# Flat vacuum gripper for magazine picking

**Who needs it and why**
- Builders of robot cells pick display screens and other flat goods from magazines.
- The gaps are too narrow for ordinary vacuum tools. They need a flat, blade-shaped vacuum area gripper that a robot lowers into the gap.

**Holding**
- Payload 6.3 kg in every attitude, at up to 5 m/s².
- Four zones, switched separately, over at least 300 mm at the tip.
- No suction on the first 150 mm from the hose end, and no bare metal that a flat screen could touch there.
- Vacuum comes from the host, normally at -300 mbar and at most at 95%. One uncovered zone may draw 60 l/min at -300 mbar.

**Size and strength**
- In the gap: at most 30 mm thick and 145 mm wide, reaching 400 mm beyond the mount.
- Hose end at most 35 mm thick; length with fittings at most 650 mm.
- Mass at most 2.2 kg.
- Tip sag under payload, at rest, at most 1 mm.
- If goods jam, no lasting bend from the full suction force at -300 mbar across the blade, or from 1,400 N along it.
- The robot presses the tool on with 62 N at most.

**Must fit**
- Four 12 mm hoses, parallel to the blade.
- The robot's flange on the back, ending 100 mm from the hose end. It has four M6 hammer nuts in two rows 90 mm apart (16 × 7.7 mm, foot 4.5 mm, neck 1.5 mm).
- Sensors anywhere along both narrow edges, on M5 square nuts to DIN 562.
- An M3 earthing point.

**Use and service**
- Indoors, +5 to +50 °C.
- The wearing face is changed as one spare, without opening the vacuum side.

**Business**
- 300 a year.
- Manufacturing cost at most €350, with tooling written off in the first year.

The designer's answer:

## What the screen and the gap ask

The hardest case for the grip is a screen hanging vertically while the robot accelerates upward. It pulls with 6.3 × (9.81 + 5) = 93 N along the face, and only friction holds it. I take a friction coefficient of 0.5 and a factor of 2, which is customary in vacuum handling. A factor of 1.5 is too little for a screen that hangs by friction alone and could fall. The vacuum must therefore press with 2 × 93 / 0.5 = 372 N. At -300 mbar, or 0.03 N/mm², that takes 12,400 mm² of open area.

The hardest case for the blade is a jammed screen. The whole suction force then bends it from the end of the flange, with a lever of about 257 mm to the middle of the holding face.

## Many small slots in soft foam

Twelve 40 mm suction cups would give the area (12 × 1,257 = 15,084 mm²), but that is only three in each zone. A screen edge lying across one cup would cost a third of the zone. I choose a foam pad with 52 slots of 29 × 9 mm, 13 in each zone. The area is 52 × 243.6 = 12,670 mm² and the force 380 N. Slots of 27 × 7 mm would leave 11 mm of foam between neighbours in a row instead of 9, but would give only 9,280 mm² and a slip factor of 1.5. One uncovered slot costs a thirteenth of its zone.

The pad is soft EPDM gripping foam, 373 × 128 × 10 mm. At half thickness it resists with about 6 kPa, or 0.006 × 35,100 = 211 N. The vacuum can therefore draw it down after a light touch by the robot. The foam's stiffness is still to be tested.

## Stopping an open slot from draining its zone

An open slot has far more area than the air passage that feeds its zone, which is 54 mm² at most, so each slot needs its own restriction. Check valves would need height that the blade lacks. A 0.7 mm hole behind each slot takes none. At -300 mbar an ideal 0.7 mm orifice passes 4.3 l/min, so 13 open slots draw at most 56 l/min. I expect about 52.

The holes sit in a 2 mm panel of 5052-H32 aluminium, laser-cut to outline. The holes are drilled on the mill, because a hole 0.05 mm too large passes 15% more air.

## Four air lines inside a 16 mm body

Four 12 mm hoses along the back would run under the flange and could catch in the gap. The air has to run inside. A milled plate with a lid would need four long grooves and another long seal in every gripper. An extrusion in 6063-T6 gives the channels, nut slots and screw channels at once. If its die costs about €3,000, that is €10 a gripper in the first year, so the cost aim decides for extrusion.

The thickness is a stack: panel 2 mm, air chamber 2, channel floor 1.8, channel 7.2 and back wall 3, together 16 mm. Film and foam bring it to 26.5 mm. Each channel is 14.7 mm wide, with about 104 mm² of area. A milled window of 24 × 8 mm opens each channel to one zone only.

The section has a second moment of about 18,900 mm⁴ and a modulus of about 2,030 mm³. A jammed screen gives 380 × 257.5 / 2,030 = 48 MPa, against a yield of about 170 MPa.

## Keeping the panel flat and the zones apart

At 95% vacuum the air presses on the panel with 0.095 N/mm². Spanning the full 94 mm chamber, it would see 0.095 × 94² / 8 / 0.667 = 157 MPa, close to its yield. Two ribs cut the widest span to 35.5 mm. The stress falls to 22 MPa, or 46 MPa where a groove leaves 1.4 mm.

An extrusion has no cross walls, so five strips of closed-cell EPDM close the zones and two long strips seal the sides. All are 3 mm thick in a 2 mm gap. A screw through a soft strip would bow the panel, so each of the five middle screws passes through an aluminium sleeve that stops the panel at the right height. Fourteen M3 × 8 screws hold the sides and five M3 × 10 the middle.

## Fittings wider than the blade

Bought push-in fittings for 12 mm hose have 20 mm bodies and G1/4 studs. A G1/4 thread in a 16 mm cover would leave 1.4 mm of wall. The port cover therefore has round bosses of 10.5 mm radius, which rise 4.8 mm above the back. The ports are 21.5 mm apart, which leaves 1 mm between the 20.5 mm release rings.

Both covers are milled from 6061-T6 bar. At 300 a year that avoids a casting die. Each seats metal to metal round a pocket, where a 3 mm seal is squeezed to 2 mm. Spigots reach through the seal into the channels, locating the cover and backing the seal. Two 4.2 mm tapping screws in each cut their own thread in the extruded screw channels, so nothing is tapped there.

## Mount, sensors and earth

The back slots have an 8.2 mm mouth and a 16.5 × 5 mm room. The M6 nuts drop in anywhere and lock with a quarter turn. A groove in the floor gives the screws 9.8 mm of total depth. The side slots take M5 square nuts. They run on through both covers, where a small T-slot cutter makes them, so the nuts slide in at either end and sensors can sit on the covers too. There the slots cut into the recesses of the screw heads. The heads reach 60 mm from the blade's middle and the slot floor lies at 60.2 mm, so a nut has 0.2 mm to spare.

The earthing screw sits on the hose face of the port cover, on a toothed washer that cuts through the anodising. In a side slot it would block the nuts. The recesses under the port cover's two screw heads are milled after anodising, so the heads bear on bare metal, and the screws cut their threads into the metal of the body. There are no cables, valves or motors on the tool.

## A pad that goes on either way

Pad and adhesive film are laminated, cut in one stroke of a steel-rule die and changed as one spare. Turned end for end, the slots land 7 mm nearer the tip. A shallow groove from each restrictor reaches that place, so the pad works either way. Turned, its slots lie partly over four of the middle screw heads, whose tightness is to be tested.

The film stops 2.5 mm short of each pad end. That leaves something to peel by and keeps the film off the blind cover. A 1.5 mm EPDM sheet covers the passive length. It isn't stuck to the port cover, which therefore still comes off.

## Assembly and service

Sleeves go into their seats first, then the cross strips, the side strips and the panel with its screws. The two covers follow with their seals, the port cover with its fittings already in. A close-fitting bar in each side slot lines the covers up with the body while their screws are tightened, so that no step catches a nut. Then come the passive sheet, the laminated pad, the earthing screw and the type plate. Changing the pad disturbs none of the seals behind the panel.

## Check against the brief

- **Payload:** not yet shown, and the grip itself is to be tested. The 380 N passes the needed 372 N by only 2%, on an assumed friction coefficient. Calculated factors are 380 / 62 = 6.1 on pull-off at rest, and 190 / 93 = 2.0 on slip at 5 m/s². With one zone lost, slip falls to 1.5, which is too little, so the host must then keep within 142 / 2 / 6.3 - 9.81 = 1.5 m/s². Friction on real screens decides: below 0.49 the pad needs more open area.
- **Tip sag:** met for the blade with the payload centred on the holding face, about 0.6 mm from the payload and 0.1 mm from its own weight at rest. At 5 m/s² it is half as much again. The flange's give is extra. At rest 0.3 mm of the 1 mm is left for it, and it is still to be calculated.
- **Jam across:** met for the body, at 48 MPa. The 1.8 mm slot lips under the flange nuts are to be tested with the full 380 N, and they limit the tightening torque. The flange has at most 87.5 mm to bear on, so the nuts then pull with at least 380 × 345 / 87.5 = 1,500 N together. The lips' stress under that and the preload must be worked out first.
- **Jam along:** to be tested at the mount. The body sees less than 1,400 / 800 = 1.8 MPa in direct pull, and each panel screw 74 N. If the flange bears only on the port bosses, prying loads each cover screw with about 1,400 × 18.4 / 8 / 2 = 1,600 N. Whether the threads in the open screw channels hold that needs a calculation before the test.
- **In the gap:** met, 26.6 mm thick over the type plate, 130 mm wide, 450 mm beyond the flange.
- **Hose end and length:** met, 31.3 mm from the foam's face to the top of the bosses, and 574 mm.
- **Mass:** met, about 2.0 kg, of which the body is 1.3 kg.
- **Suction area:** met. Four zones, with slots over 351 mm, starting 182 mm from the hose end. On the passive face the EPDM stands 1.5 mm proud, so a flat screen can't touch the 1 mm of metal left at each long edge.
- **Press-on force:** to be tested, whether the foam seals at 62 N.
- **Air use:** 52 l/min expected, to be tested.
- **95% vacuum:** the panel stress is low. Tightness is to be tested, because the seal lands are only 1.8 mm wide at their narrowest.
- **Hoses and flange nuts:** met, with four parallel 12 mm fittings, and 8.2 mm mouths in two rows 90 mm apart for the 7.7 mm nuts.
- **Sensors:** met along the body, not yet shown on the covers. The slots run the whole length of both edges, covers included. With only 0.2 mm between nut and screw head, and 0.3 mm of play at the spigots, the tolerances there must be added up. Whether a nut slides past freely is still to be tried on the first covers.
- **Earthing:** the M3 point is there, on the port cover. Contact from the body to the panel and covers is to be measured.
- **Pad change:** met, pad and film peel off as one and the panel stays screwed down.
- **Temperature:** to be tested, mainly the adhesives at 50 °C.
- **Cost:** not costed, so the €350 stays open until parts, tooling and assembly are priced. The extrusion, the die-cut soft parts and the covers without casting tools serve it.

One more point is open: the thin blind cover leaves 1 mm under its screw heads, so its screws need a torque limit, which has yet to be set. If that is too low to close the seal, the cover must be thicker.

design.py (build123d, millimetres) builds the pieces and their assembly, and ends with product, the parts list, where each made piece names the folder of its shop programs. Its other words: bodies: what moves as one, the first standing still; joins: how the copies of a body hold; joints: a tree, each at 0 in the pose drawn; holds_by: the pair that keeps a setting, or hand, or load; flexible: thin and springy; stops: copies that meet at the end of a range; order: each copy with the way it comes from, and how far; show: about six seconds of the product at work; stands: false if it is held, hung or bolted down; mounted: what a wall, door or bench holds; bends: pressed aside as the other moves; part_of: the larger machine; carries: the load of its use; yearly: how many are made in a year; spec: the ratings, loads, sizes and flows of such a product; tools: tool points with their payload.

FILE: design.py
"""Flat vacuum area gripper: 550 x 130 mm, four zones, 52 foam slots, vacuum from outside.

The blade's pieces are built in the blade's frame: X from the port cover's outer face to the tip,
Y across the width from the middle, Z from the profile's suction side (0) to its back.
"""
from math import pi

from build123d import *


# Blade
LENGTH, WIDTH, THICK, OVER_BOSSES = 550, 130, 16, 31.3
EDGE_R, LIP_R = 4, 1.5  # the long edges of the back, and of the suction side
COVER_CORNER_R, COVER_EDGE_R = 3, 1  # the covers' back corners stand a little proud of the profile's; their outer rim is rounded
PORT_COVER_T, BLIND_COVER_T = 12.5, 4.5
PROFILE_X0, PROFILE_X1 = PORT_COVER_T, LENGTH - BLIND_COVER_T
PROFILE_L = PROFILE_X1 - PROFILE_X0
WALL = 1.8
DIE_R = 0.4  # least corner of the extrusion

# Back T-slots, the mount: slot 8 of 30 mm framing profiles, for its M6 hammer nuts (four, in the flange kit).
# They drop in through the mouth at any place and lock with a quarter turn, so both covers stay on. The flange butts against the port bosses.
NUT_L, NUT_W, NUT_FOOT_H, NUT_PLAY = 16, 7.7, 4.5, 0.5  # two corners are round, two stop it; its neck, 1.5 high, stays below the back
BACK_SLOT_Y, BACK_MOUTH = 45, NUT_W + NUT_PLAY
BACK_ROOM_W, BACK_ROOM_H = NUT_L + NUT_PLAY, NUT_FOOT_H + NUT_PLAY
BACK_FLOOR_Z = THICK - WALL - BACK_ROOM_H
TIP_ROOM_W, TIP_ROOM_H = 6.6, 3  # a groove in the floor, so that an M6 screw may reach 5.5 to 9 into the slot

# Side T-slots, for sensors
SIDE_SLOT_Z, SIDE_MOUTH = 6, 5.5
SIDE_ROOM_W, SIDE_ROOM_H = 8.3, 3  # for M5 square nuts DIN 562 (8 x 2.7), which slide in at either end, through the covers
SIDE_FLOOR_Y = WIDTH / 2 - WALL - SIDE_ROOM_H

# Suction face
ZONES, ZONE_L, ZONE_X0 = 4, 90, 177.5
BORDERS = [ZONE_X0 + k * ZONE_L for k in range(ZONES + 1)]
ZONE_MIDDLES = [x + ZONE_L / 2 for x in BORDERS[:-1]]
PAD_X0, PAD_X1, PAD_W, PAD_T = 174.5, 547.5, 128, 10
PAD_X = (PAD_X0 + PAD_X1) / 2
FILM_T = 0.5  # carrier and both adhesive coats as one sheet
BARE_END = 2.5  # the film leaves both ends of the pad dry, to hold and peel it by, and so stays clear of the blind cover
SLOT_L, SLOT_W, SLOT_PITCH, ROW_PITCH = 29, 9, 18, 41
STAGGER = SLOT_PITCH / 3
ROWS = [(0, 5, 0), (-ROW_PITCH, 4, STAGGER), (ROW_PITCH, 4, 2 * STAGGER)]  # Y, slots in a zone, shift
SLOTS = [(x + SLOT_PITCH / 2 + shift + k * SLOT_PITCH, y) for y, count, shift in ROWS for x in BORDERS[:-1] for k in range(count)]
# The passive plate is stuck on along the profile's 162 mm only, so that the port cover comes off under its end
PASSIVE_X0, PASSIVE_T = 0.5, 1.5

# Restrictor panel, sunk between the profile's lips, and the zone chambers behind it
PANEL_W, PANEL_T, PANEL_PLAY = 116, 2, 0.5
PANEL_X, PANEL_L = (PROFILE_X0 + PROFILE_X1) / 2, PROFILE_L - 2 * PANEL_PLAY
RESTRICTOR_D = 0.7  # near 4 l/min each at -300 mbar
RESTRICTOR_ROWS = {-ROW_PITCH: -37, 0: 8, ROW_PITCH: 37}  # inside the gaskets, and beside the middle screws
RESTRICTORS = [(x, RESTRICTOR_ROWS[y]) for x, y in SLOTS]
# A pad that is stuck on end for end has its slots further toward the tip. A groove from each restrictor reaches that place, so it works either way.
TURNED_SHIFT = 2 * PAD_X - BORDERS[0] - BORDERS[-1]
GROOVE_W, GROOVE_DEPTH = 3, 0.6
CHAMBER_W, CHAMBER_H = 94, 2
CHAMBER_Z = PANEL_T + CHAMBER_H
RIB_W = 2.4  # two ribs carry the panel under vacuum
GASKET_W, GASKET_T = 5, 3  # cellular rubber, squeezed by a third
GASKET_Y = (CHAMBER_W - GASKET_W) / 2
SEPARATOR_W, SEPARATOR_NIP = 12, 0.3  # stuck down first; the side gaskets are then laid against their ends
SEPARATOR_L = CHAMBER_W - 2 * GASKET_W + 2 * SEPARATOR_NIP
RIB_GAP = SEPARATOR_W + 0.4  # the ribs are cut to guide each separator, and once in each zone for the air
SEAT_D, SEAT_DEPTH = 6, 1  # each sleeve stands in a seat of the profile, in line with its screw
SLEEVE_D, SLEEVE_L, SLEEVE_EDGE = SEAT_D - 0.1, CHAMBER_H + SEAT_DEPTH, 0.3
M3, M3_PITCH, M3_CLEAR = 3, 0.5, 3.4
M3_HEAD_D, M3_HEAD_H = 5.6, 1.65  # DIN 965
M3_SINK = M3 + 2 * M3_HEAD_H  # ISO 15065: the highest head lies flush
SIDE_SCREW_L, MIDDLE_SCREW_L = 8, 10
SIDE_SCREW_Y, PASSIVE_SCREW_XS = 51, [27.5, 102.5]
SIDE_SCREW_SHIFT = 2
SIDE_SCREWS = [(x, s * SIDE_SCREW_Y) for x in PASSIVE_SCREW_XS + [x + SIDE_SCREW_SHIFT for x in BORDERS] for s in (-1, 1)]
MIDDLE_SCREWS = [(x, 0) for x in BORDERS]
MIDDLE_THREAD_Z, MIDDLE_DRILL_Z = 11, 12.5

# Ports for push-in fittings, 12 mm hose
PORT_PITCH, BOSS_R = 21.5, 10.5
BOSS_ROOT_R = 2.5  # room for a 4 mm cutter at the foot of each boss
PORT_Z = OVER_BOSSES - PAD_T - FILM_T - BOSS_R
PORT_YS = [(k - (ZONES - 1) / 2) * PORT_PITCH for k in range(ZONES)]
G14, G14_PITCH, G14_DRILL = 13.157, 1.337, 11.8  # G1/4, ISO 228-1
PORT_THREAD_L, PORT_DRILL_L = 7.6, 9.7
LEAD_IN = 0.3

# Vacuum channels, one behind each port, each with a window into its own zone
SPINE_W = 6  # the middle web, which takes the middle screws
BACK_WALL, WEB = 3, 2.5  # their ends are the cover seals' lands: toward the back, and between two zones
CHANNEL_Z0, CHANNEL_Z1, CHANNEL_R = CHAMBER_Z + WALL, THICK - BACK_WALL, 1.5
CHANNEL_W, CHANNEL_H, CHANNEL_Z = 14.7, CHANNEL_Z1 - CHANNEL_Z0, (CHANNEL_Z0 + CHANNEL_Z1) / 2
WEB_Y = SPINE_W / 2 + CHANNEL_W + WEB / 2
CHANNEL_YS = [s * WEB_Y + side * (WEB + CHANNEL_W) / 2 for s in (-1, 1) for side in (-1, 1)]
CHANNELS = [(y, CHANNEL_Z) for y in CHANNEL_YS]
WINDOW_L, WINDOW_W = 24, 8
WINDOWS = list(zip(ZONE_MIDDLES, CHANNEL_YS))

# Cover screws ST4.2 (ISO 14585), heads flush, in open screw channels of the profile
COVER_SCREW_Y, COVER_SCREW_Z = 56, 8
COVER_SCREWS = [(s * COVER_SCREW_Y, COVER_SCREW_Z) for s in (-1, 1)]
ST, ST_CORE, ST_CLEAR = 4.2, 3.3, 4.8
PORT_SCREW_L, BLIND_SCREW_L = 22, 13  # each goes 12 to 13 into the profile
ST_HEAD_D, ST_HEAD_H, COUNTERBORE_D, COUNTERBORE_EDGE = 8, 3.5, 10, 0.5
T20, T10 = 3.9, 2.8  # six-lobed recesses, ISO 10664
SLIT_W, SLIT_L, SLIT_ANGLE = ST_CORE / 2, 4.5, 35  # each screw channel opens into a corner of the back slot

# Each cover is screwed down metal to metal round a closed pocket, in which its seal is squeezed from 3 to 2 mm.
# Four spigots pass through the seal into the channels: they locate cover and seal, and back the seal against the vacuum.
SPIGOT_H, SPIGOT_PLAY = 2, 0.3
SPIGOT_L, SPIGOT_W, SPIGOT_R = CHANNEL_W - 2 * SPIGOT_PLAY, CHANNEL_H - 2 * SPIGOT_PLAY, CHANNEL_R - SPIGOT_PLAY
POCKET_MARGIN, POCKET_DEPTH = 2.5, 2  # round the row of spigots
SEAL_T, SEAL_PLAY = 3, 0.1
SPIGOT_WALL = 0.9  # round the air passage in each of the port cover's spigots
PASSAGE_L, PASSAGE_W = SPIGOT_L - 2 * SPIGOT_WALL, SPIGOT_W - 2 * SPIGOT_WALL

# Earthing point, on the port cover's outer face beside the fittings; the screw is long enough for a ring lug
# The port cover's counterbores are milled after anodising, so that its screws connect it to the profile
EARTH_Y, EARTH_Z, EARTH_SCREW_L, EARTH_WASHER_T = 46.5, 11, 5, 0.4
EARTH_THREAD_L, EARTH_DRILL_L = 6, 7.5

# Type plate, blank
PLATE_X, PLATE_L, PLATE_W, PLATE_R, PLATE_T = 527, 28, 46, 1, 0.1

# Push-in fitting G1/4 - 12, round body with an inner hexagon
HOSE_D, FITTING_D, FITTING_L = 12, 20, 24
FITTING_BODY_L, COLLAR_D, COLLAR_TOP, RING_D, RING_T = 15.5, 17.5, 21.5, 20.5, 1
RING_TRAVEL = FITTING_L - RING_T - COLLAR_TOP
STUD_L, STUD_HEX, HOSE_STOP, SEAL_SEAT, GRIP_SEAT, FITTING_BORE = 5.5, 8, 1.5, 6, 11, 16.5
ORING_BORE, ORING_CORD, ORING_GROOVE = 14, 1.5, 1.15
GRIP_T, SHANK_D, BARB_D, BARB_Z, RING_TIP = 0.3, 14, 15, 18, 10.7

UP, DOWN = (Align.CENTER, Align.MIN), (Align.CENTER, Align.MAX)
ON, UNDER = (Align.CENTER, Align.CENTER, Align.MIN), (Align.CENTER, Align.CENTER, Align.MAX)


def blade_outline(back_r):
    """The blade seen from its end: nearly square on the suction side, round on the back."""
    with BuildSketch() as outline:
        Rectangle(WIDTH, THICK, align=UP)
        fillet(outline.vertices().group_by(Axis.Y)[-1], back_r)
        fillet(outline.vertices().group_by(Axis.Y)[0], LIP_R)
    return outline.sketch


def corners(sketch):
    """The vertices of a sketch at which two edges meet at an angle."""
    ends = [(edge @ t, edge % t) for edge in sketch.edges() for t in (0, 1)]
    ways = lambda vertex: [way for point, way in ends if (point - Vector(vertex)).length < 1e-4]
    return [vertex for vertex in sketch.vertices() if abs(Vector.dot(*ways(vertex))) < 0.99]


def profile_section():
    """The extrusion die's opening."""
    with BuildSketch() as section:
        add(blade_outline(EDGE_R))
        # rebate for the panel, and the chamber behind it with its two ribs
        Rectangle(PANEL_W + 2 * PANEL_PLAY, PANEL_T, align=UP, mode=Mode.SUBTRACT)
        Rectangle(CHAMBER_W, CHAMBER_Z, align=UP, mode=Mode.SUBTRACT)
        with Locations((-WEB_Y, PANEL_T), (WEB_Y, PANEL_T)):
            Rectangle(RIB_W, CHAMBER_H, align=UP)
        # vacuum channels
        with Locations(*CHANNELS):
            RectangleRounded(CHANNEL_W, CHANNEL_H, CHANNEL_R, mode=Mode.SUBTRACT)
        for s in (-1, 1):
            # back T-slot
            with Locations((s * BACK_SLOT_Y, THICK - WALL)):
                Rectangle(BACK_MOUTH, WALL, align=UP, mode=Mode.SUBTRACT)
                Rectangle(BACK_ROOM_W, BACK_ROOM_H, align=DOWN, mode=Mode.SUBTRACT)
                Rectangle(TIP_ROOM_W, BACK_ROOM_H + TIP_ROOM_H, align=DOWN, mode=Mode.SUBTRACT)
            # side T-slot
            with Locations(Location((s * (WIDTH / 2 - WALL), SIDE_SLOT_Z), -s * 90)):
                Rectangle(SIDE_MOUTH, WALL, align=UP, mode=Mode.SUBTRACT)
                Rectangle(SIDE_ROOM_W, SIDE_ROOM_H, align=DOWN, mode=Mode.SUBTRACT)
            # screw channel, open over 60 degrees toward the back slot
            with Locations(Location((s * COVER_SCREW_Y, COVER_SCREW_Z), s * (90 - SLIT_ANGLE))):
                Circle(ST_CORE / 2, mode=Mode.SUBTRACT)
                Rectangle(SLIT_W, SLIT_L, align=UP, mode=Mode.SUBTRACT)
        fillet(corners(section), DIE_R)
    return section.sketch


def make_body_profile():
    with BuildPart() as profile:
        with BuildSketch(Plane.YZ.offset(PROFILE_X0)):
            add(profile_section())
        extrude(amount=PROFILE_L)
        # gaps in the ribs
        with Locations(*[(x, 0, CHAMBER_Z) for x in BORDERS + ZONE_MIDDLES]):
            Box(RIB_GAP, 2 * (WEB_Y + RIB_W), CHAMBER_Z, align=UNDER, mode=Mode.SUBTRACT)
        # one window from each zone into its channel
        with BuildSketch(Plane.XY.offset(CHAMBER_Z)):
            with Locations(*WINDOWS):
                SlotOverall(WINDOW_L, WINDOW_W)
        extrude(amount=WALL, mode=Mode.SUBTRACT)
        # M3 for the panel: through at the sides, under the back slots' lips; blind in the middle web, under the sleeves' seats
        with Locations(*[Plane((x, y, PANEL_T), z_dir=(0, 0, -1)) for x, y in SIDE_SCREWS]):
            CounterSinkHole(M3 / 2, M3 / 2 + LEAD_IN, BACK_FLOOR_Z - PANEL_T, 90)
        with Locations(*[Plane((x, y, CHAMBER_Z + SEAT_DEPTH), z_dir=(0, 0, -1)) for x, y in MIDDLE_SCREWS]):
            Cylinder(SEAT_D / 2, SEAT_DEPTH, align=ON, mode=Mode.SUBTRACT)
            CounterSinkHole(M3 / 2, M3 / 2 + LEAD_IN, MIDDLE_THREAD_Z - CHAMBER_Z - SEAT_DEPTH, 90)
            Hole((M3 - M3_PITCH) / 2, MIDDLE_DRILL_Z - CHAMBER_Z - SEAT_DEPTH)
    return profile.part


def port_cover_outline():
    """The blade's outline with a round boss over each port."""
    with BuildSketch() as outline:
        with Locations(*[(y, PORT_Z) for y in PORT_YS]):
            Circle(BOSS_R)
        with Locations((0, PORT_Z)):
            Rectangle(WIDTH, 2 * BOSS_R, align=DOWN, mode=Mode.SUBTRACT)
        add(blade_outline(COVER_CORNER_R))
        fillet(corners(outline), BOSS_ROOT_R)
    return outline.sketch


def spigot_outline():
    with BuildSketch() as outline:
        RectangleRounded(SPIGOT_L, SPIGOT_W, SPIGOT_R)
    return outline.sketch


def round_the_spigots(margin):
    """The outline of the seal, or of its pocket."""
    with BuildSketch() as outline:
        with Locations((0, CHANNEL_Z)):
            RectangleRounded(2 * (CHANNEL_YS[-1] + margin) + SPIGOT_L, SPIGOT_W + 2 * margin, SPIGOT_R + margin)
    return outline.sketch


def cover_plate(outline, thickness):
    """What both covers share. Z = 0 is the outer face; lands, pocket and spigots lie below."""
    with BuildPart() as cover:
        with BuildSketch():
            add(outline)
        extrude(amount=-thickness)
        fillet(cover.faces().sort_by(Axis.Z)[-1].edges(), COVER_EDGE_R)
        with Locations(*COVER_SCREWS):
            CounterBoreHole(ST_CLEAR / 2, COUNTERBORE_D / 2, ST_HEAD_H)
        chamfer([edge for mouth in cover.faces().sort_by(Axis.Z)[-1].inner_wires() for edge in mouth.edges()], COUNTERBORE_EDGE)
        with BuildSketch(Plane.XY.offset(-thickness)):
            add(round_the_spigots(POCKET_MARGIN))
        extrude(amount=POCKET_DEPTH, mode=Mode.SUBTRACT)
        with BuildSketch(Plane.XY.offset(POCKET_DEPTH - thickness)):
            with Locations(*CHANNELS):
                add(spigot_outline())
        extrude(amount=-POCKET_DEPTH - SPIGOT_H)
        chamfer(cover.edges().group_by(Axis.Z)[0], LEAD_IN)
        # the side T-slots run on through the cover: mouth, then room
        with Locations(*[(s * WIDTH / 2, SIDE_SLOT_Z) for s in (-1, 1)]):
            Box(2 * WALL, SIDE_MOUTH, 2 * thickness, mode=Mode.SUBTRACT)
        with Locations(*[(s * (SIDE_FLOOR_Y + SIDE_ROOM_H / 2), SIDE_SLOT_Z) for s in (-1, 1)]):
            Box(SIDE_ROOM_H, SIDE_ROOM_W, 2 * thickness, mode=Mode.SUBTRACT)
    return cover.part


def make_port_cover():
    plate = cover_plate(port_cover_outline(), PORT_COVER_T)
    with BuildPart() as cover:
        add(plate)
        with Locations(*[(y, PORT_Z) for y in PORT_YS]):  # G1/4, ISO 228-1
            CounterSinkHole(G14 / 2, G14 / 2 + LEAD_IN, PORT_THREAD_L, 90)
            Hole(G14_DRILL / 2, PORT_DRILL_L)
        with Locations((EARTH_Y, EARTH_Z)):  # M3, the earthing point
            CounterSinkHole(M3 / 2, M3 / 2 + LEAD_IN, EARTH_THREAD_L, 90)
            Hole((M3 - M3_PITCH) / 2, EARTH_DRILL_L)
        with BuildSketch(Plane.XY.offset(-PORT_THREAD_L)):  # air passages, from behind each thread through its spigot
            with Locations(*CHANNELS):
                SlotOverall(PASSAGE_L, PASSAGE_W)
        extrude(amount=PORT_THREAD_L - PORT_COVER_T - SPIGOT_H, mode=Mode.SUBTRACT)
    return cover.part


def make_blind_cover():
    return cover_plate(blade_outline(COVER_CORNER_R), BLIND_COVER_T)  # its screws are like the port cover's


def make_cover_seal():
    """Self-adhesive, laid over a cover's spigots into its pocket. One seal for both ends."""
    with BuildPart() as seal:
        with BuildSketch():
            add(round_the_spigots(POCKET_MARGIN - SEAL_PLAY))
            with Locations(*CHANNELS):
                add(spigot_outline(), mode=Mode.SUBTRACT)
        extrude(amount=SEAL_T)
    return seal.part


def make_restrictor_panel():
    with BuildPart() as panel:
        with BuildSketch():
            with Locations((PANEL_X, 0)):
                Rectangle(PANEL_L, PANEL_W)
            with Locations(*RESTRICTORS):
                Circle(RESTRICTOR_D / 2, mode=Mode.SUBTRACT)
        extrude(amount=PANEL_T)
        with BuildSketch():
            with Locations(*[(x + TURNED_SHIFT / 2, y) for x, y in RESTRICTORS]):
                SlotCenterToCenter(TURNED_SHIFT, GROOVE_W)
        extrude(amount=GROOVE_DEPTH, mode=Mode.SUBTRACT)
        with Locations(*[Plane((x, y, 0), z_dir=(0, 0, -1)) for x, y in SIDE_SCREWS + MIDDLE_SCREWS]):
            CounterSinkHole(M3_CLEAR / 2, M3_SINK / 2, PANEL_T, 90)
    return panel.part


def make_side_gasket():
    with BuildPart() as gasket:
        with BuildSketch():
            Rectangle(PANEL_L, GASKET_W)
        extrude(amount=GASKET_T)
    return gasket.part


def make_separator():
    """Self-adhesive; its sleeve centres it, and the gaps in the ribs keep it square."""
    with BuildPart() as separator:
        with BuildSketch():
            Rectangle(SEPARATOR_W, SEPARATOR_L)
            Circle(SLEEVE_D / 2, mode=Mode.SUBTRACT)
        extrude(amount=GASKET_T)
    return separator.part


def make_sleeve():
    """Limits the separator's squeeze, and carries the panel under the middle screw."""
    with BuildPart() as sleeve:
        Cylinder(SLEEVE_D / 2, SLEEVE_L, align=ON)
        chamfer(sleeve.edges().filter_by(GeomType.CIRCLE), SLEEVE_EDGE)
        Hole(M3_CLEAR / 2)
    return sleeve.part


def suction_pattern(length):
    """Width and slots are the same in the pad and in its film: they are laminated, cut in one stroke and changed as one."""
    with BuildSketch() as pattern:
        with Locations((PAD_X, 0)):
            Rectangle(length, PAD_W)
        with Locations(*SLOTS):
            SlotOverall(SLOT_L, SLOT_W, rotation=90, mode=Mode.SUBTRACT)
    return pattern.sketch


def make_suction_pad():
    with BuildPart() as pad:
        with BuildSketch():
            add(suction_pattern(PAD_X1 - PAD_X0))
        extrude(amount=PAD_T)
    return pad.part


def make_quick_change_film():
    with BuildPart() as film:
        with BuildSketch():
            add(suction_pattern(PAD_X1 - PAD_X0 - 2 * BARE_END))
        extrude(amount=FILM_T)
    return film.part


def make_passive_plate():
    with BuildPart() as plate:
        with BuildSketch():
            with Locations(((PASSIVE_X0 + PAD_X0) / 2, 0)):
                Rectangle(PAD_X0 - PASSIVE_X0, PAD_W)
        extrude(amount=PASSIVE_T)
    return plate.part


def make_type_plate():
    with BuildPart() as plate:
        with BuildSketch():
            RectangleRounded(PLATE_L, PLATE_W, PLATE_R)
        extrude(amount=PLATE_T)
    return plate.part


def make_fitting_body():
    """Bought. Z = 0 is the shoulder; the G1/4 stud points down."""
    r, hose = FITTING_D / 2, HOSE_D / 2 + 0.1
    groove0, groove1 = ORING_BORE / 2 - 0.1, ORING_BORE / 2 + ORING_CORD + 0.4
    with BuildPart() as body:
        with BuildSketch(Plane.XZ):
            Polygon((0, -STUD_L), (G14 / 2 - 0.8, -STUD_L), (G14 / 2, 0.8 - STUD_L), (G14 / 2, 0), (groove0, 0),
                    (groove0, ORING_GROOVE), (groove1, ORING_GROOVE), (groove1, 0), (r - 0.6, 0), (r, 1.5),
                    (r, FITTING_BODY_L - 0.7), (r - 0.7, FITTING_BODY_L), (FITTING_BORE / 2, FITTING_BODY_L),
                    (FITTING_BORE / 2, SEAL_SEAT), (hose, SEAL_SEAT), (hose, HOSE_STOP), (0, HOSE_STOP), align=None)
        revolve(axis=Axis.Z)
        with BuildSketch(Plane.XY.offset(HOSE_STOP)):
            RegularPolygon(STUD_HEX / 2, 6, major_radius=False)
        extrude(amount=-HOSE_STOP - STUD_L, mode=Mode.SUBTRACT)
    return body.part


def make_hose_seal():
    """Bought with the fitting: a lip ring that closes on the hose."""
    r, hose = FITTING_BORE / 2, HOSE_D / 2
    with BuildPart() as seal:
        with BuildSketch(Plane.XZ):
            Polygon((hose + 1, SEAL_SEAT), (r, SEAL_SEAT), (r, SEAL_SEAT + 3.5), (hose + 0.5, SEAL_SEAT + 3.5),
                    (hose - 0.3, SEAL_SEAT + 1), (hose + 0.2, SEAL_SEAT + 0.6), (hose + 1, SEAL_SEAT + 1.6), align=None)
        revolve(axis=Axis.Z)
    return seal.part


def make_grip_ring():
    """Bought with the fitting: twelve sprung teeth that bite the hose."""
    r, hose = FITTING_BORE / 2, HOSE_D / 2
    with BuildPart() as ring:
        with BuildSketch(Plane.XZ):
            Polygon((r, GRIP_SEAT), (r, GRIP_SEAT + GRIP_T), (r - 1, GRIP_SEAT + GRIP_T), (hose - 0.3, GRIP_SEAT - 0.8),
                    (hose - 0.3, GRIP_SEAT - 0.8 - GRIP_T), (r - 1, GRIP_SEAT), align=None)
        revolve(axis=Axis.Z)
        with Locations((0, 0, GRIP_SEAT)), PolarLocations(hose, 12):
            Box(2, 0.6, 4, mode=Mode.SUBTRACT)
    return ring.part


def make_fitting_collar():
    """Bought with the fitting: pressed into the body, it guides the release ring and keeps it in."""
    r, foot = COLLAR_D / 2, GRIP_SEAT + GRIP_T
    with BuildPart() as collar:
        with BuildSketch(Plane.XZ):
            Polygon((BARB_D / 2 + 0.1, foot), (FITTING_BORE / 2, foot), (FITTING_BORE / 2, FITTING_BODY_L), (r, FITTING_BODY_L),
                    (r, COLLAR_TOP - 0.5), (r - 0.5, COLLAR_TOP), (SHANK_D / 2 + 0.1, COLLAR_TOP), (SHANK_D / 2 + 0.1, BARB_Z),
                    (BARB_D / 2 + 0.1, BARB_Z), align=None)
        revolve(axis=Axis.Z)
    return collar.part


def make_release_ring():
    """Bought with the fitting: pushed in, its tip spreads the grip ring's teeth."""
    r, hose, under = RING_D / 2, HOSE_D / 2 + 0.1, FITTING_L - RING_T
    with BuildPart() as ring:
        with BuildSketch(Plane.XZ):
            Polygon((hose, RING_TIP), (hose + 0.3, RING_TIP), (SHANK_D / 2, RING_TIP + 1.5), (SHANK_D / 2, BARB_Z - 2),
                    (BARB_D / 2, BARB_Z - 0.5), (BARB_D / 2, BARB_Z), (SHANK_D / 2, BARB_Z), (SHANK_D / 2, under), (r, under),
                    (r, FITTING_L - 0.3), (r - 0.3, FITTING_L), (hose + 0.3, FITTING_L), (hose, FITTING_L - 0.3), align=None)
        revolve(axis=Axis.Z)
    return ring.part


def make_stud_oring():
    with BuildPart() as ring:
        Torus((ORING_BORE + ORING_CORD) / 2, ORING_CORD / 2)
    return ring.part


def torx(size):
    """A six-lobed recess, size from point to point."""
    with BuildSketch() as recess:
        Circle(size / 2)
        with PolarLocations(0.54 * size, 6):
            Circle(0.18 * size, mode=Mode.SUBTRACT)
    return recess.sketch


def cross(size):
    """A cross recess, size from end to end."""
    with BuildSketch() as recess:
        Rectangle(size, size / 4)
        Rectangle(size / 4, size)
    return recess.sketch


def pan_head_screw(d, length, point, head_d, head_h, recess):
    """Z = 0 is the face that bears."""
    rim, crown = (head_d / 2, 0.55 * head_h), (0.3 * head_d, head_h)
    with BuildPart() as screw:
        with BuildSketch(Plane.XZ):
            with BuildLine():
                Polyline(crown, (0, head_h), (0, -length), (d / 2 - point / 2, -length), (d / 2, point - length), (d / 2, 0), (head_d / 2, 0), rim)
                RadiusArc(rim, crown, -0.3 * head_d)
            make_face()
        revolve(axis=Axis.Z)
        with BuildSketch(Plane.XY.offset(head_h)):
            add(recess)
        extrude(amount=-head_h / 2, mode=Mode.SUBTRACT)
    return screw.part


def tapping_screw(length):
    return pan_head_screw(ST, length, point=3.4, head_d=ST_HEAD_D, head_h=ST_HEAD_H, recess=torx(T20))


def make_port_cover_screw():
    return tapping_screw(PORT_SCREW_L)


def make_blind_cover_screw():
    return tapping_screw(BLIND_SCREW_L)


def make_earth_screw():
    return pan_head_screw(M3, EARTH_SCREW_L, point=0.4, head_d=5.6, head_h=2.4, recess=cross(3))


def make_earth_washer():
    """Toothed washer DIN 6798 A 3.2: its teeth cut through the anodising."""
    with BuildPart() as washer:
        with BuildSketch():
            Circle(3)
            Circle(1.6, mode=Mode.SUBTRACT)
            with PolarLocations(3, 9):
                Rectangle(1.4, 0.5, mode=Mode.SUBTRACT)
        extrude(amount=EARTH_WASHER_T)
    return washer.part


def countersunk_screw(length):
    """DIN 965 M3 with a T10 recess; Z = 0 is the face of the panel."""
    with BuildPart() as screw:
        with BuildSketch(Plane.XZ):
            Polygon((0, 0), (0, -length), (M3 / 2 - 0.3, -length), (M3 / 2, 0.3 - length), (M3 / 2, -M3_HEAD_H),
                    (M3_HEAD_D / 2, (M3_HEAD_D - M3_SINK) / 2), (M3_HEAD_D / 2, 0), align=None)
        revolve(axis=Axis.Z)
        with BuildSketch():
            add(torx(T10))
        extrude(amount=-1, mode=Mode.SUBTRACT)
    return screw.part


def make_side_screw():
    return countersunk_screw(SIDE_SCREW_L)


def make_middle_screw():
    return countersunk_screw(MIDDLE_SCREW_L)


BLADE = Location(Plane((0, 0, WIDTH / 2), x_dir=(1, 0, 0), z_dir=(0, 1, 0)))
PORT_END = BLADE * Location(Plane((0, 0, 0), x_dir=(0, -1, 0), z_dir=(-1, 0, 0)))
BLIND_END = BLADE * Location(Plane.YZ.offset(LENGTH))
PORTS = [PORT_END * Pos(-y, PORT_Z) for y in PORT_YS]
EARTH = PORT_END * Pos(EARTH_Y, EARTH_Z)
# Seals are drawn at their free thickness, seated on one side and reaching into what squeezes them.
SEAL_Z = POCKET_DEPTH - SEAL_T
GASKET_Z = CHAMBER_Z - GASKET_T

if __name__ == "__main__":
    cover_seal, side_gasket = make_cover_seal(), make_side_gasket()
    port_cover_screw, blind_cover_screw = make_port_cover_screw(), make_blind_cover_screw()
    separator, sleeve, side_screw, middle_screw = make_separator(), make_sleeve(), make_side_screw(), make_middle_screw()
    fitting_body, hose_seal, grip_ring = make_fitting_body(), make_hose_seal(), make_grip_ring()
    fitting_collar, release_ring, stud_oring = make_fitting_collar(), make_release_ring(), make_stud_oring()
    assembly = Compound(children=[
        BLADE * make_body_profile(),  # Body profile-1
        *[BLADE * Pos(PANEL_X, s * GASKET_Y, GASKET_Z) * side_gasket for s in (-1, 1)],  # Side gasket
        *[BLADE * Pos(x, y, GASKET_Z) * separator for x, y in MIDDLE_SCREWS],  # Separator
        *[BLADE * Pos(x, y, PANEL_T) * sleeve for x, y in MIDDLE_SCREWS],  # Sleeve
        BLADE * make_restrictor_panel(),  # Restrictor panel-1
        *[BLADE * Pos(x, y) * Rot(180, 0, 0) * middle_screw for x, y in MIDDLE_SCREWS],  # Middle screw
        *[BLADE * Pos(x, y) * Rot(180, 0, 0) * side_screw for x, y in SIDE_SCREWS],  # Side screw
        PORT_END * Pos(0, 0, SEAL_Z - PORT_COVER_T) * cover_seal,  # Cover seal-1
        BLIND_END * Pos(0, 0, SEAL_Z - BLIND_COVER_T) * cover_seal,  # Cover seal-2
        PORT_END * make_port_cover(),  # Port cover-1
        BLIND_END * make_blind_cover(),  # Blind cover-1
        *[PORT_END * Pos(y, z, -ST_HEAD_H) * port_cover_screw for y, z in COVER_SCREWS],  # Port cover screw
        *[BLIND_END * Pos(y, z, -ST_HEAD_H) * blind_cover_screw for y, z in COVER_SCREWS],  # Blind cover screw
        *[port * fitting_body for port in PORTS],  # Fitting body
        *[port * Pos(0, 0, ORING_GROOVE / 2) * stud_oring for port in PORTS],  # Stud O-ring
        *[port * hose_seal for port in PORTS],  # Hose seal
        *[port * grip_ring for port in PORTS],  # Grip ring
        *[port * fitting_collar for port in PORTS],  # Fitting collar
        *[port * release_ring for port in PORTS],  # Release ring
        EARTH * make_earth_washer(),  # Earth washer-1
        EARTH * Pos(0, 0, EARTH_WASHER_T) * make_earth_screw(),  # Earth screw-1
        BLADE * Pos(0, 0, -FILM_T) * make_quick_change_film(),  # Quick-change film-1
        BLADE * Pos(0, 0, -FILM_T - PAD_T) * make_suction_pad(),  # Suction pad-1
        BLADE * Pos(0, 0, -PASSIVE_T) * make_passive_plate(),  # Passive plate-1
        BLADE * Pos(PLATE_X, 0, THICK) * make_type_plate(),  # Type plate-1
    ])

FITTING = "push-in fitting G1/4 for 12 mm hose, inner hexagon, rated for vacuum"
FITTING_PARTS = ["Fitting body", "Hose seal", "Grip ring", "Fitting collar", "Release ring"]
NUMBERS = range(1, ZONES + 1)
FACE, BACK, TIP, HOSES = [0, -1, 0], [0, 1, 0], [1, 0, 0], [-1, 0, 0]

# Forces in N
VACUUM, FRICTION = 0.03, 0.5  # -300 mbar in N/mm2; foam on a screen
SLOT_AREA = len(SLOTS) * ((SLOT_L - SLOT_W) * SLOT_W + pi * SLOT_W ** 2 / 4)
PULL_OFF = round(VACUUM * SLOT_AREA)  # 380: the work comes off; no rating
SLIP = round(FRICTION * PULL_OFF)  # 190: hanging work slides; no rating
ALONG_RATING, ACROSS_RATING = 1400, 62
# The payload holds in every attitude: within the blade's 62 N, with a factor of 6.1 on pull-off and of 3.1 on slip (2.0 at 5 m/s2).
PAYLOAD_KG = round(ACROSS_RATING / 9.81, 1)


def copies(name, count):
    return [f"{name}-{k}" for k in range(1, count + 1)]


def thread(d, pitch, start, end, male=False):
    return {"male": male, "d": d, "pitch": pitch, "from": list(start), "to": list(end)}


def at(x, y, z):
    """A point of the blade's frame, in the product's."""
    return [round(v, 3) for v in (BLADE * Pos(x, y, z)).position]


product = {
    "name": "Flat four-zone vacuum area gripper, 550 x 130 mm",
    "yearly": 300,
    "pieces": {
        "Body profile": {"folder": "body_profile", "material": "aluminium 6063-T6", "finish": "#cbcbc5 anodised aluminium"},
        "Port cover": {"folder": "port_cover", "material": "aluminium 6061-T6", "finish": "#16246e anodised aluminium",
                       "threads": [thread(G14, G14_PITCH, (y, PORT_Z, 0), (y, PORT_Z, -PORT_THREAD_L)) for y in PORT_YS]},
        "Blind cover": {"folder": "blind_cover", "material": "aluminium 6061-T6", "finish": "#16246e anodised aluminium"},
        "Cover seal": {"folder": "cover_seal", "material": "foam", "finish": "black foam"},
        "Restrictor panel": {"folder": "restrictor_panel", "material": "aluminium 5052-H32", "finish": "aluminium"},
        "Side gasket": {"folder": "side_gasket", "material": "foam", "finish": "black foam"},
        "Separator": {"folder": "separator", "material": "foam", "finish": "black foam"},
        "Sleeve": {"folder": "sleeve", "material": "aluminium 6061-T6", "finish": "aluminium"},
        "Quick-change film": {"folder": "quick_change_film", "material": "PET", "finish": "black plastic"},
        "Suction pad": {"folder": "suction_pad", "material": "foam", "finish": "black foam"},
        "Passive plate": {"folder": "passive_plate", "material": "rubber EPDM", "finish": "#262426 rubber"},
        "Type plate": {"folder": "type_plate", "material": "PET", "finish": "white plastic"},
        "Fitting body": {"bought": FITTING, "material": "brass", "finish": "nickel", "grams": 22,
                         "threads": [thread(G14, G14_PITCH, (0, 0, 0), (0, 0, -STUD_L), male=True)]},
        "Fitting collar": {"bought": FITTING, "material": "brass", "finish": "nickel", "grams": 5},
        "Hose seal": {"bought": FITTING, "material": "rubber NBR", "finish": "black rubber", "grams": 0.3},
        "Grip ring": {"bought": FITTING, "material": "stainless spring steel 301", "finish": "stainless steel", "grams": 0.2, "flexible": True},
        "Release ring": {"bought": FITTING, "material": "acetal (POM)", "finish": "#4a94ec plastic", "grams": 1},
        "Stud O-ring": {"bought": "ORING 14x1.5", "material": "rubber NBR"},
        "Port cover screw": {"bought": f"TAPPING {ST}x{PORT_SCREW_L}", "finish": "zinc steel"},
        "Blind cover screw": {"bought": f"TAPPING {ST}x{BLIND_SCREW_L}", "finish": "zinc steel"},
        "Side screw": {"bought": "countersunk screw DIN 965 M3x8, T10, locking patch", "material": "steel", "finish": "zinc steel", "grams": 0.5,
                       "threads": [thread(M3, M3_PITCH, (0, 0, -M3_HEAD_H), (0, 0, -SIDE_SCREW_L), male=True)]},
        "Middle screw": {"bought": "countersunk screw DIN 965 M3x10, T10, locking patch", "material": "steel", "finish": "zinc steel", "grams": 0.6,
                         "threads": [thread(M3, M3_PITCH, (0, 0, -M3_HEAD_H), (0, 0, -MIDDLE_SCREW_L), male=True)]},
        "Earth screw": {"bought": f"ISO7045 M3x{EARTH_SCREW_L}", "finish": "zinc steel"},
        "Earth washer": {"bought": "toothed washer DIN 6798 A 3.2", "material": "spring steel", "finish": "zinc steel", "grams": 0.05},
    },
    "bodies": {"blade": ["Body profile-1"], **{f"ring {k}": [f"Release ring-{k}"] for k in NUMBERS}},
    "joins": [  # all by adhesive backing
        ["Cover seal-1", "Port cover-1", "glue"],
        ["Cover seal-2", "Blind cover-1", "glue"],
        *[[strip, "Body profile-1", "glue"] for strip in copies("Separator", len(BORDERS)) + copies("Side gasket", 2)],
        ["Quick-change film-1", "Restrictor panel-1", "glue"],
        ["Suction pad-1", "Quick-change film-1", "glue"],
        ["Passive plate-1", "Restrictor panel-1", "glue"],
        ["Type plate-1", "Body profile-1", "glue"],
    ],
    # The tool has no axes: the host robot gives all motion. The release rings only free the hoses.
    # At work the host lays the pad on with 62 N at most, and the vacuum draws it from 10 to 5 mm. That takes 211 N of the 380, which
    # act between screen and panel and don't bend the blade. The pad is a soft piece here, with no joint
    "joints": [{"name": f"release {k}", "type": "slide", "on": "blade", "moves": f"ring {k}", "at": at(-FITTING_L, y, PORT_Z), "axis": TIP,
                "range": [0, RING_TRAVEL], "holds_by": [f"Grip ring-{k}", f"Release ring-{k}"]} for k, y in zip(NUMBERS, PORT_YS)],
    "stops": [{"joint": f"release {k}", "at": end, "between": [f"Release ring-{k}", f"Fitting collar-{k}"]} for k in NUMBERS for end in (0, RING_TRAVEL)],
    "bends": [[f"Grip ring-{k}", f"Release ring-{k}"] for k in NUMBERS],
    "order": [
        {"put": ["Body profile-1"]},
        {"put": copies("Sleeve", len(BORDERS)), "from": FACE, "travel": 20},
        {"put": copies("Separator", len(BORDERS)), "from": FACE, "travel": 20},
        {"put": copies("Side gasket", 2), "from": FACE, "travel": 20},
        {"put": ["Restrictor panel-1"], "from": FACE, "travel": 20},
        {"put": copies("Middle screw", len(MIDDLE_SCREWS)), "from": FACE, "travel": 20},
        {"put": copies("Side screw", len(SIDE_SCREWS)), "from": FACE, "travel": 20},
        {"group": "blind end", "steps": [{"put": ["Blind cover-1"]}, {"put": ["Cover seal-2"], "from": HOSES, "travel": 20}]},
        {"put": ["@blind end"], "from": TIP, "travel": 20},
        {"put": copies("Blind cover screw", 2), "from": TIP, "travel": 35},
        # each fitting is sold with its O-ring in the groove
        *[{"group": f"fitting {k}", "steps": [{"put": [f"{part}-{k}" for part in FITTING_PARTS]},
                                              {"put": [f"Stud O-ring-{k}"], "from": TIP, "travel": 15}]} for k in NUMBERS],
        {"group": "port end", "steps": [
            {"put": ["Port cover-1"]},
            *[{"put": [f"@fitting {k}"], "from": HOSES, "travel": 20} for k in NUMBERS],
            {"put": ["Cover seal-1"], "from": TIP, "travel": 20}]},
        {"put": ["@port end"], "from": HOSES, "travel": 20},
        {"put": copies("Port cover screw", 2), "from": HOSES, "travel": 55},
        {"put": ["Passive plate-1"], "from": FACE, "travel": 20},
        # the laminated pad has one sticky face, and is laid against the passive plate's edge with either end
        {"group": "laminated pad", "steps": [{"put": ["Suction pad-1"]}, {"put": ["Quick-change film-1"], "from": BACK, "travel": 20}]},
        {"put": ["@laminated pad"], "from": FACE, "travel": 20},
        {"group": "earth screw with washer", "steps": [{"put": ["Earth screw-1"]}, {"put": ["Earth washer-1"], "from": TIP, "travel": 10}]},
        {"put": ["@earth screw with washer"], "from": HOSES, "travel": 20},
        {"put": ["Type plate-1"], "from": BACK, "travel": 20},
    ],
    "show": [
        *[{"move": {f"release {k}": end}, "seconds": 0.5} for k in NUMBERS for end in (RING_TRAVEL, 0)],
        *[{"move": {f"release {k}": end for k in NUMBERS}, "seconds": 1} for end in (RING_TRAVEL, 0)],
    ],
    "stands": False,
    "mounted": ["Body profile-1"],
    "part_of": "handling robot",
    "tools": [{"on": "Suction pad-1", "at": at(BORDERS[ZONES // 2], 0, -FILM_T - PAD_T), "payload_kg": PAYLOAD_KG}],
    # The blade's limits act on its metal: on the panel, and through its screws on the profile. The foam passes on no more than its friction.
    "carries": [{"on": ["Restrictor panel-1"], "newtons": ALONG_RATING, "way": TIP},
                {"on": ["Restrictor panel-1"], "newtons": ACROSS_RATING, "way": FACE},
                {"on": ["Suction pad-1"], "newtons": SLIP, "way": TIP}],
    # No electrics and no valves: the host has a filter, a vacuum switch and a 3/2 valve for each hose, which stays on vacuum without
    # power, and a reservoir behind a non-return valve, which holds the work through a stop. A bare zone draws 52 l/min at -300 mbar,
    # so the source gives at least that, and each switch is set between what it reads with the pad bare and with it covered.
    # Air: foam slot, groove, restrictor, zone chamber, window, channel, spigot, port, fitting.
    "spec": {
        "size": [574, OVER_BOSSES, WIDTH],
        "grams": 1800,
        "mates": [["Port cover-1", "G1/4"]],
        "loads": [{"on": "Restrictor panel-1", "newtons": PULL_OFF, "way": FACE},  # a screen that is stuck in its magazine
                  {"in": "Body profile-1", "bar": 0.95}],  # 95% vacuum, so the pressure is from outside
        "flows": [{"of": "air", "bar": -0.95, "in": at(x, 0, -FILM_T - PAD_T / 2), "out": at(2 - FITTING_L, y, PORT_Z), "bore": RESTRICTOR_D}
                  for x, y in zip(ZONE_MIDDLES, PORT_YS)],
    },
}
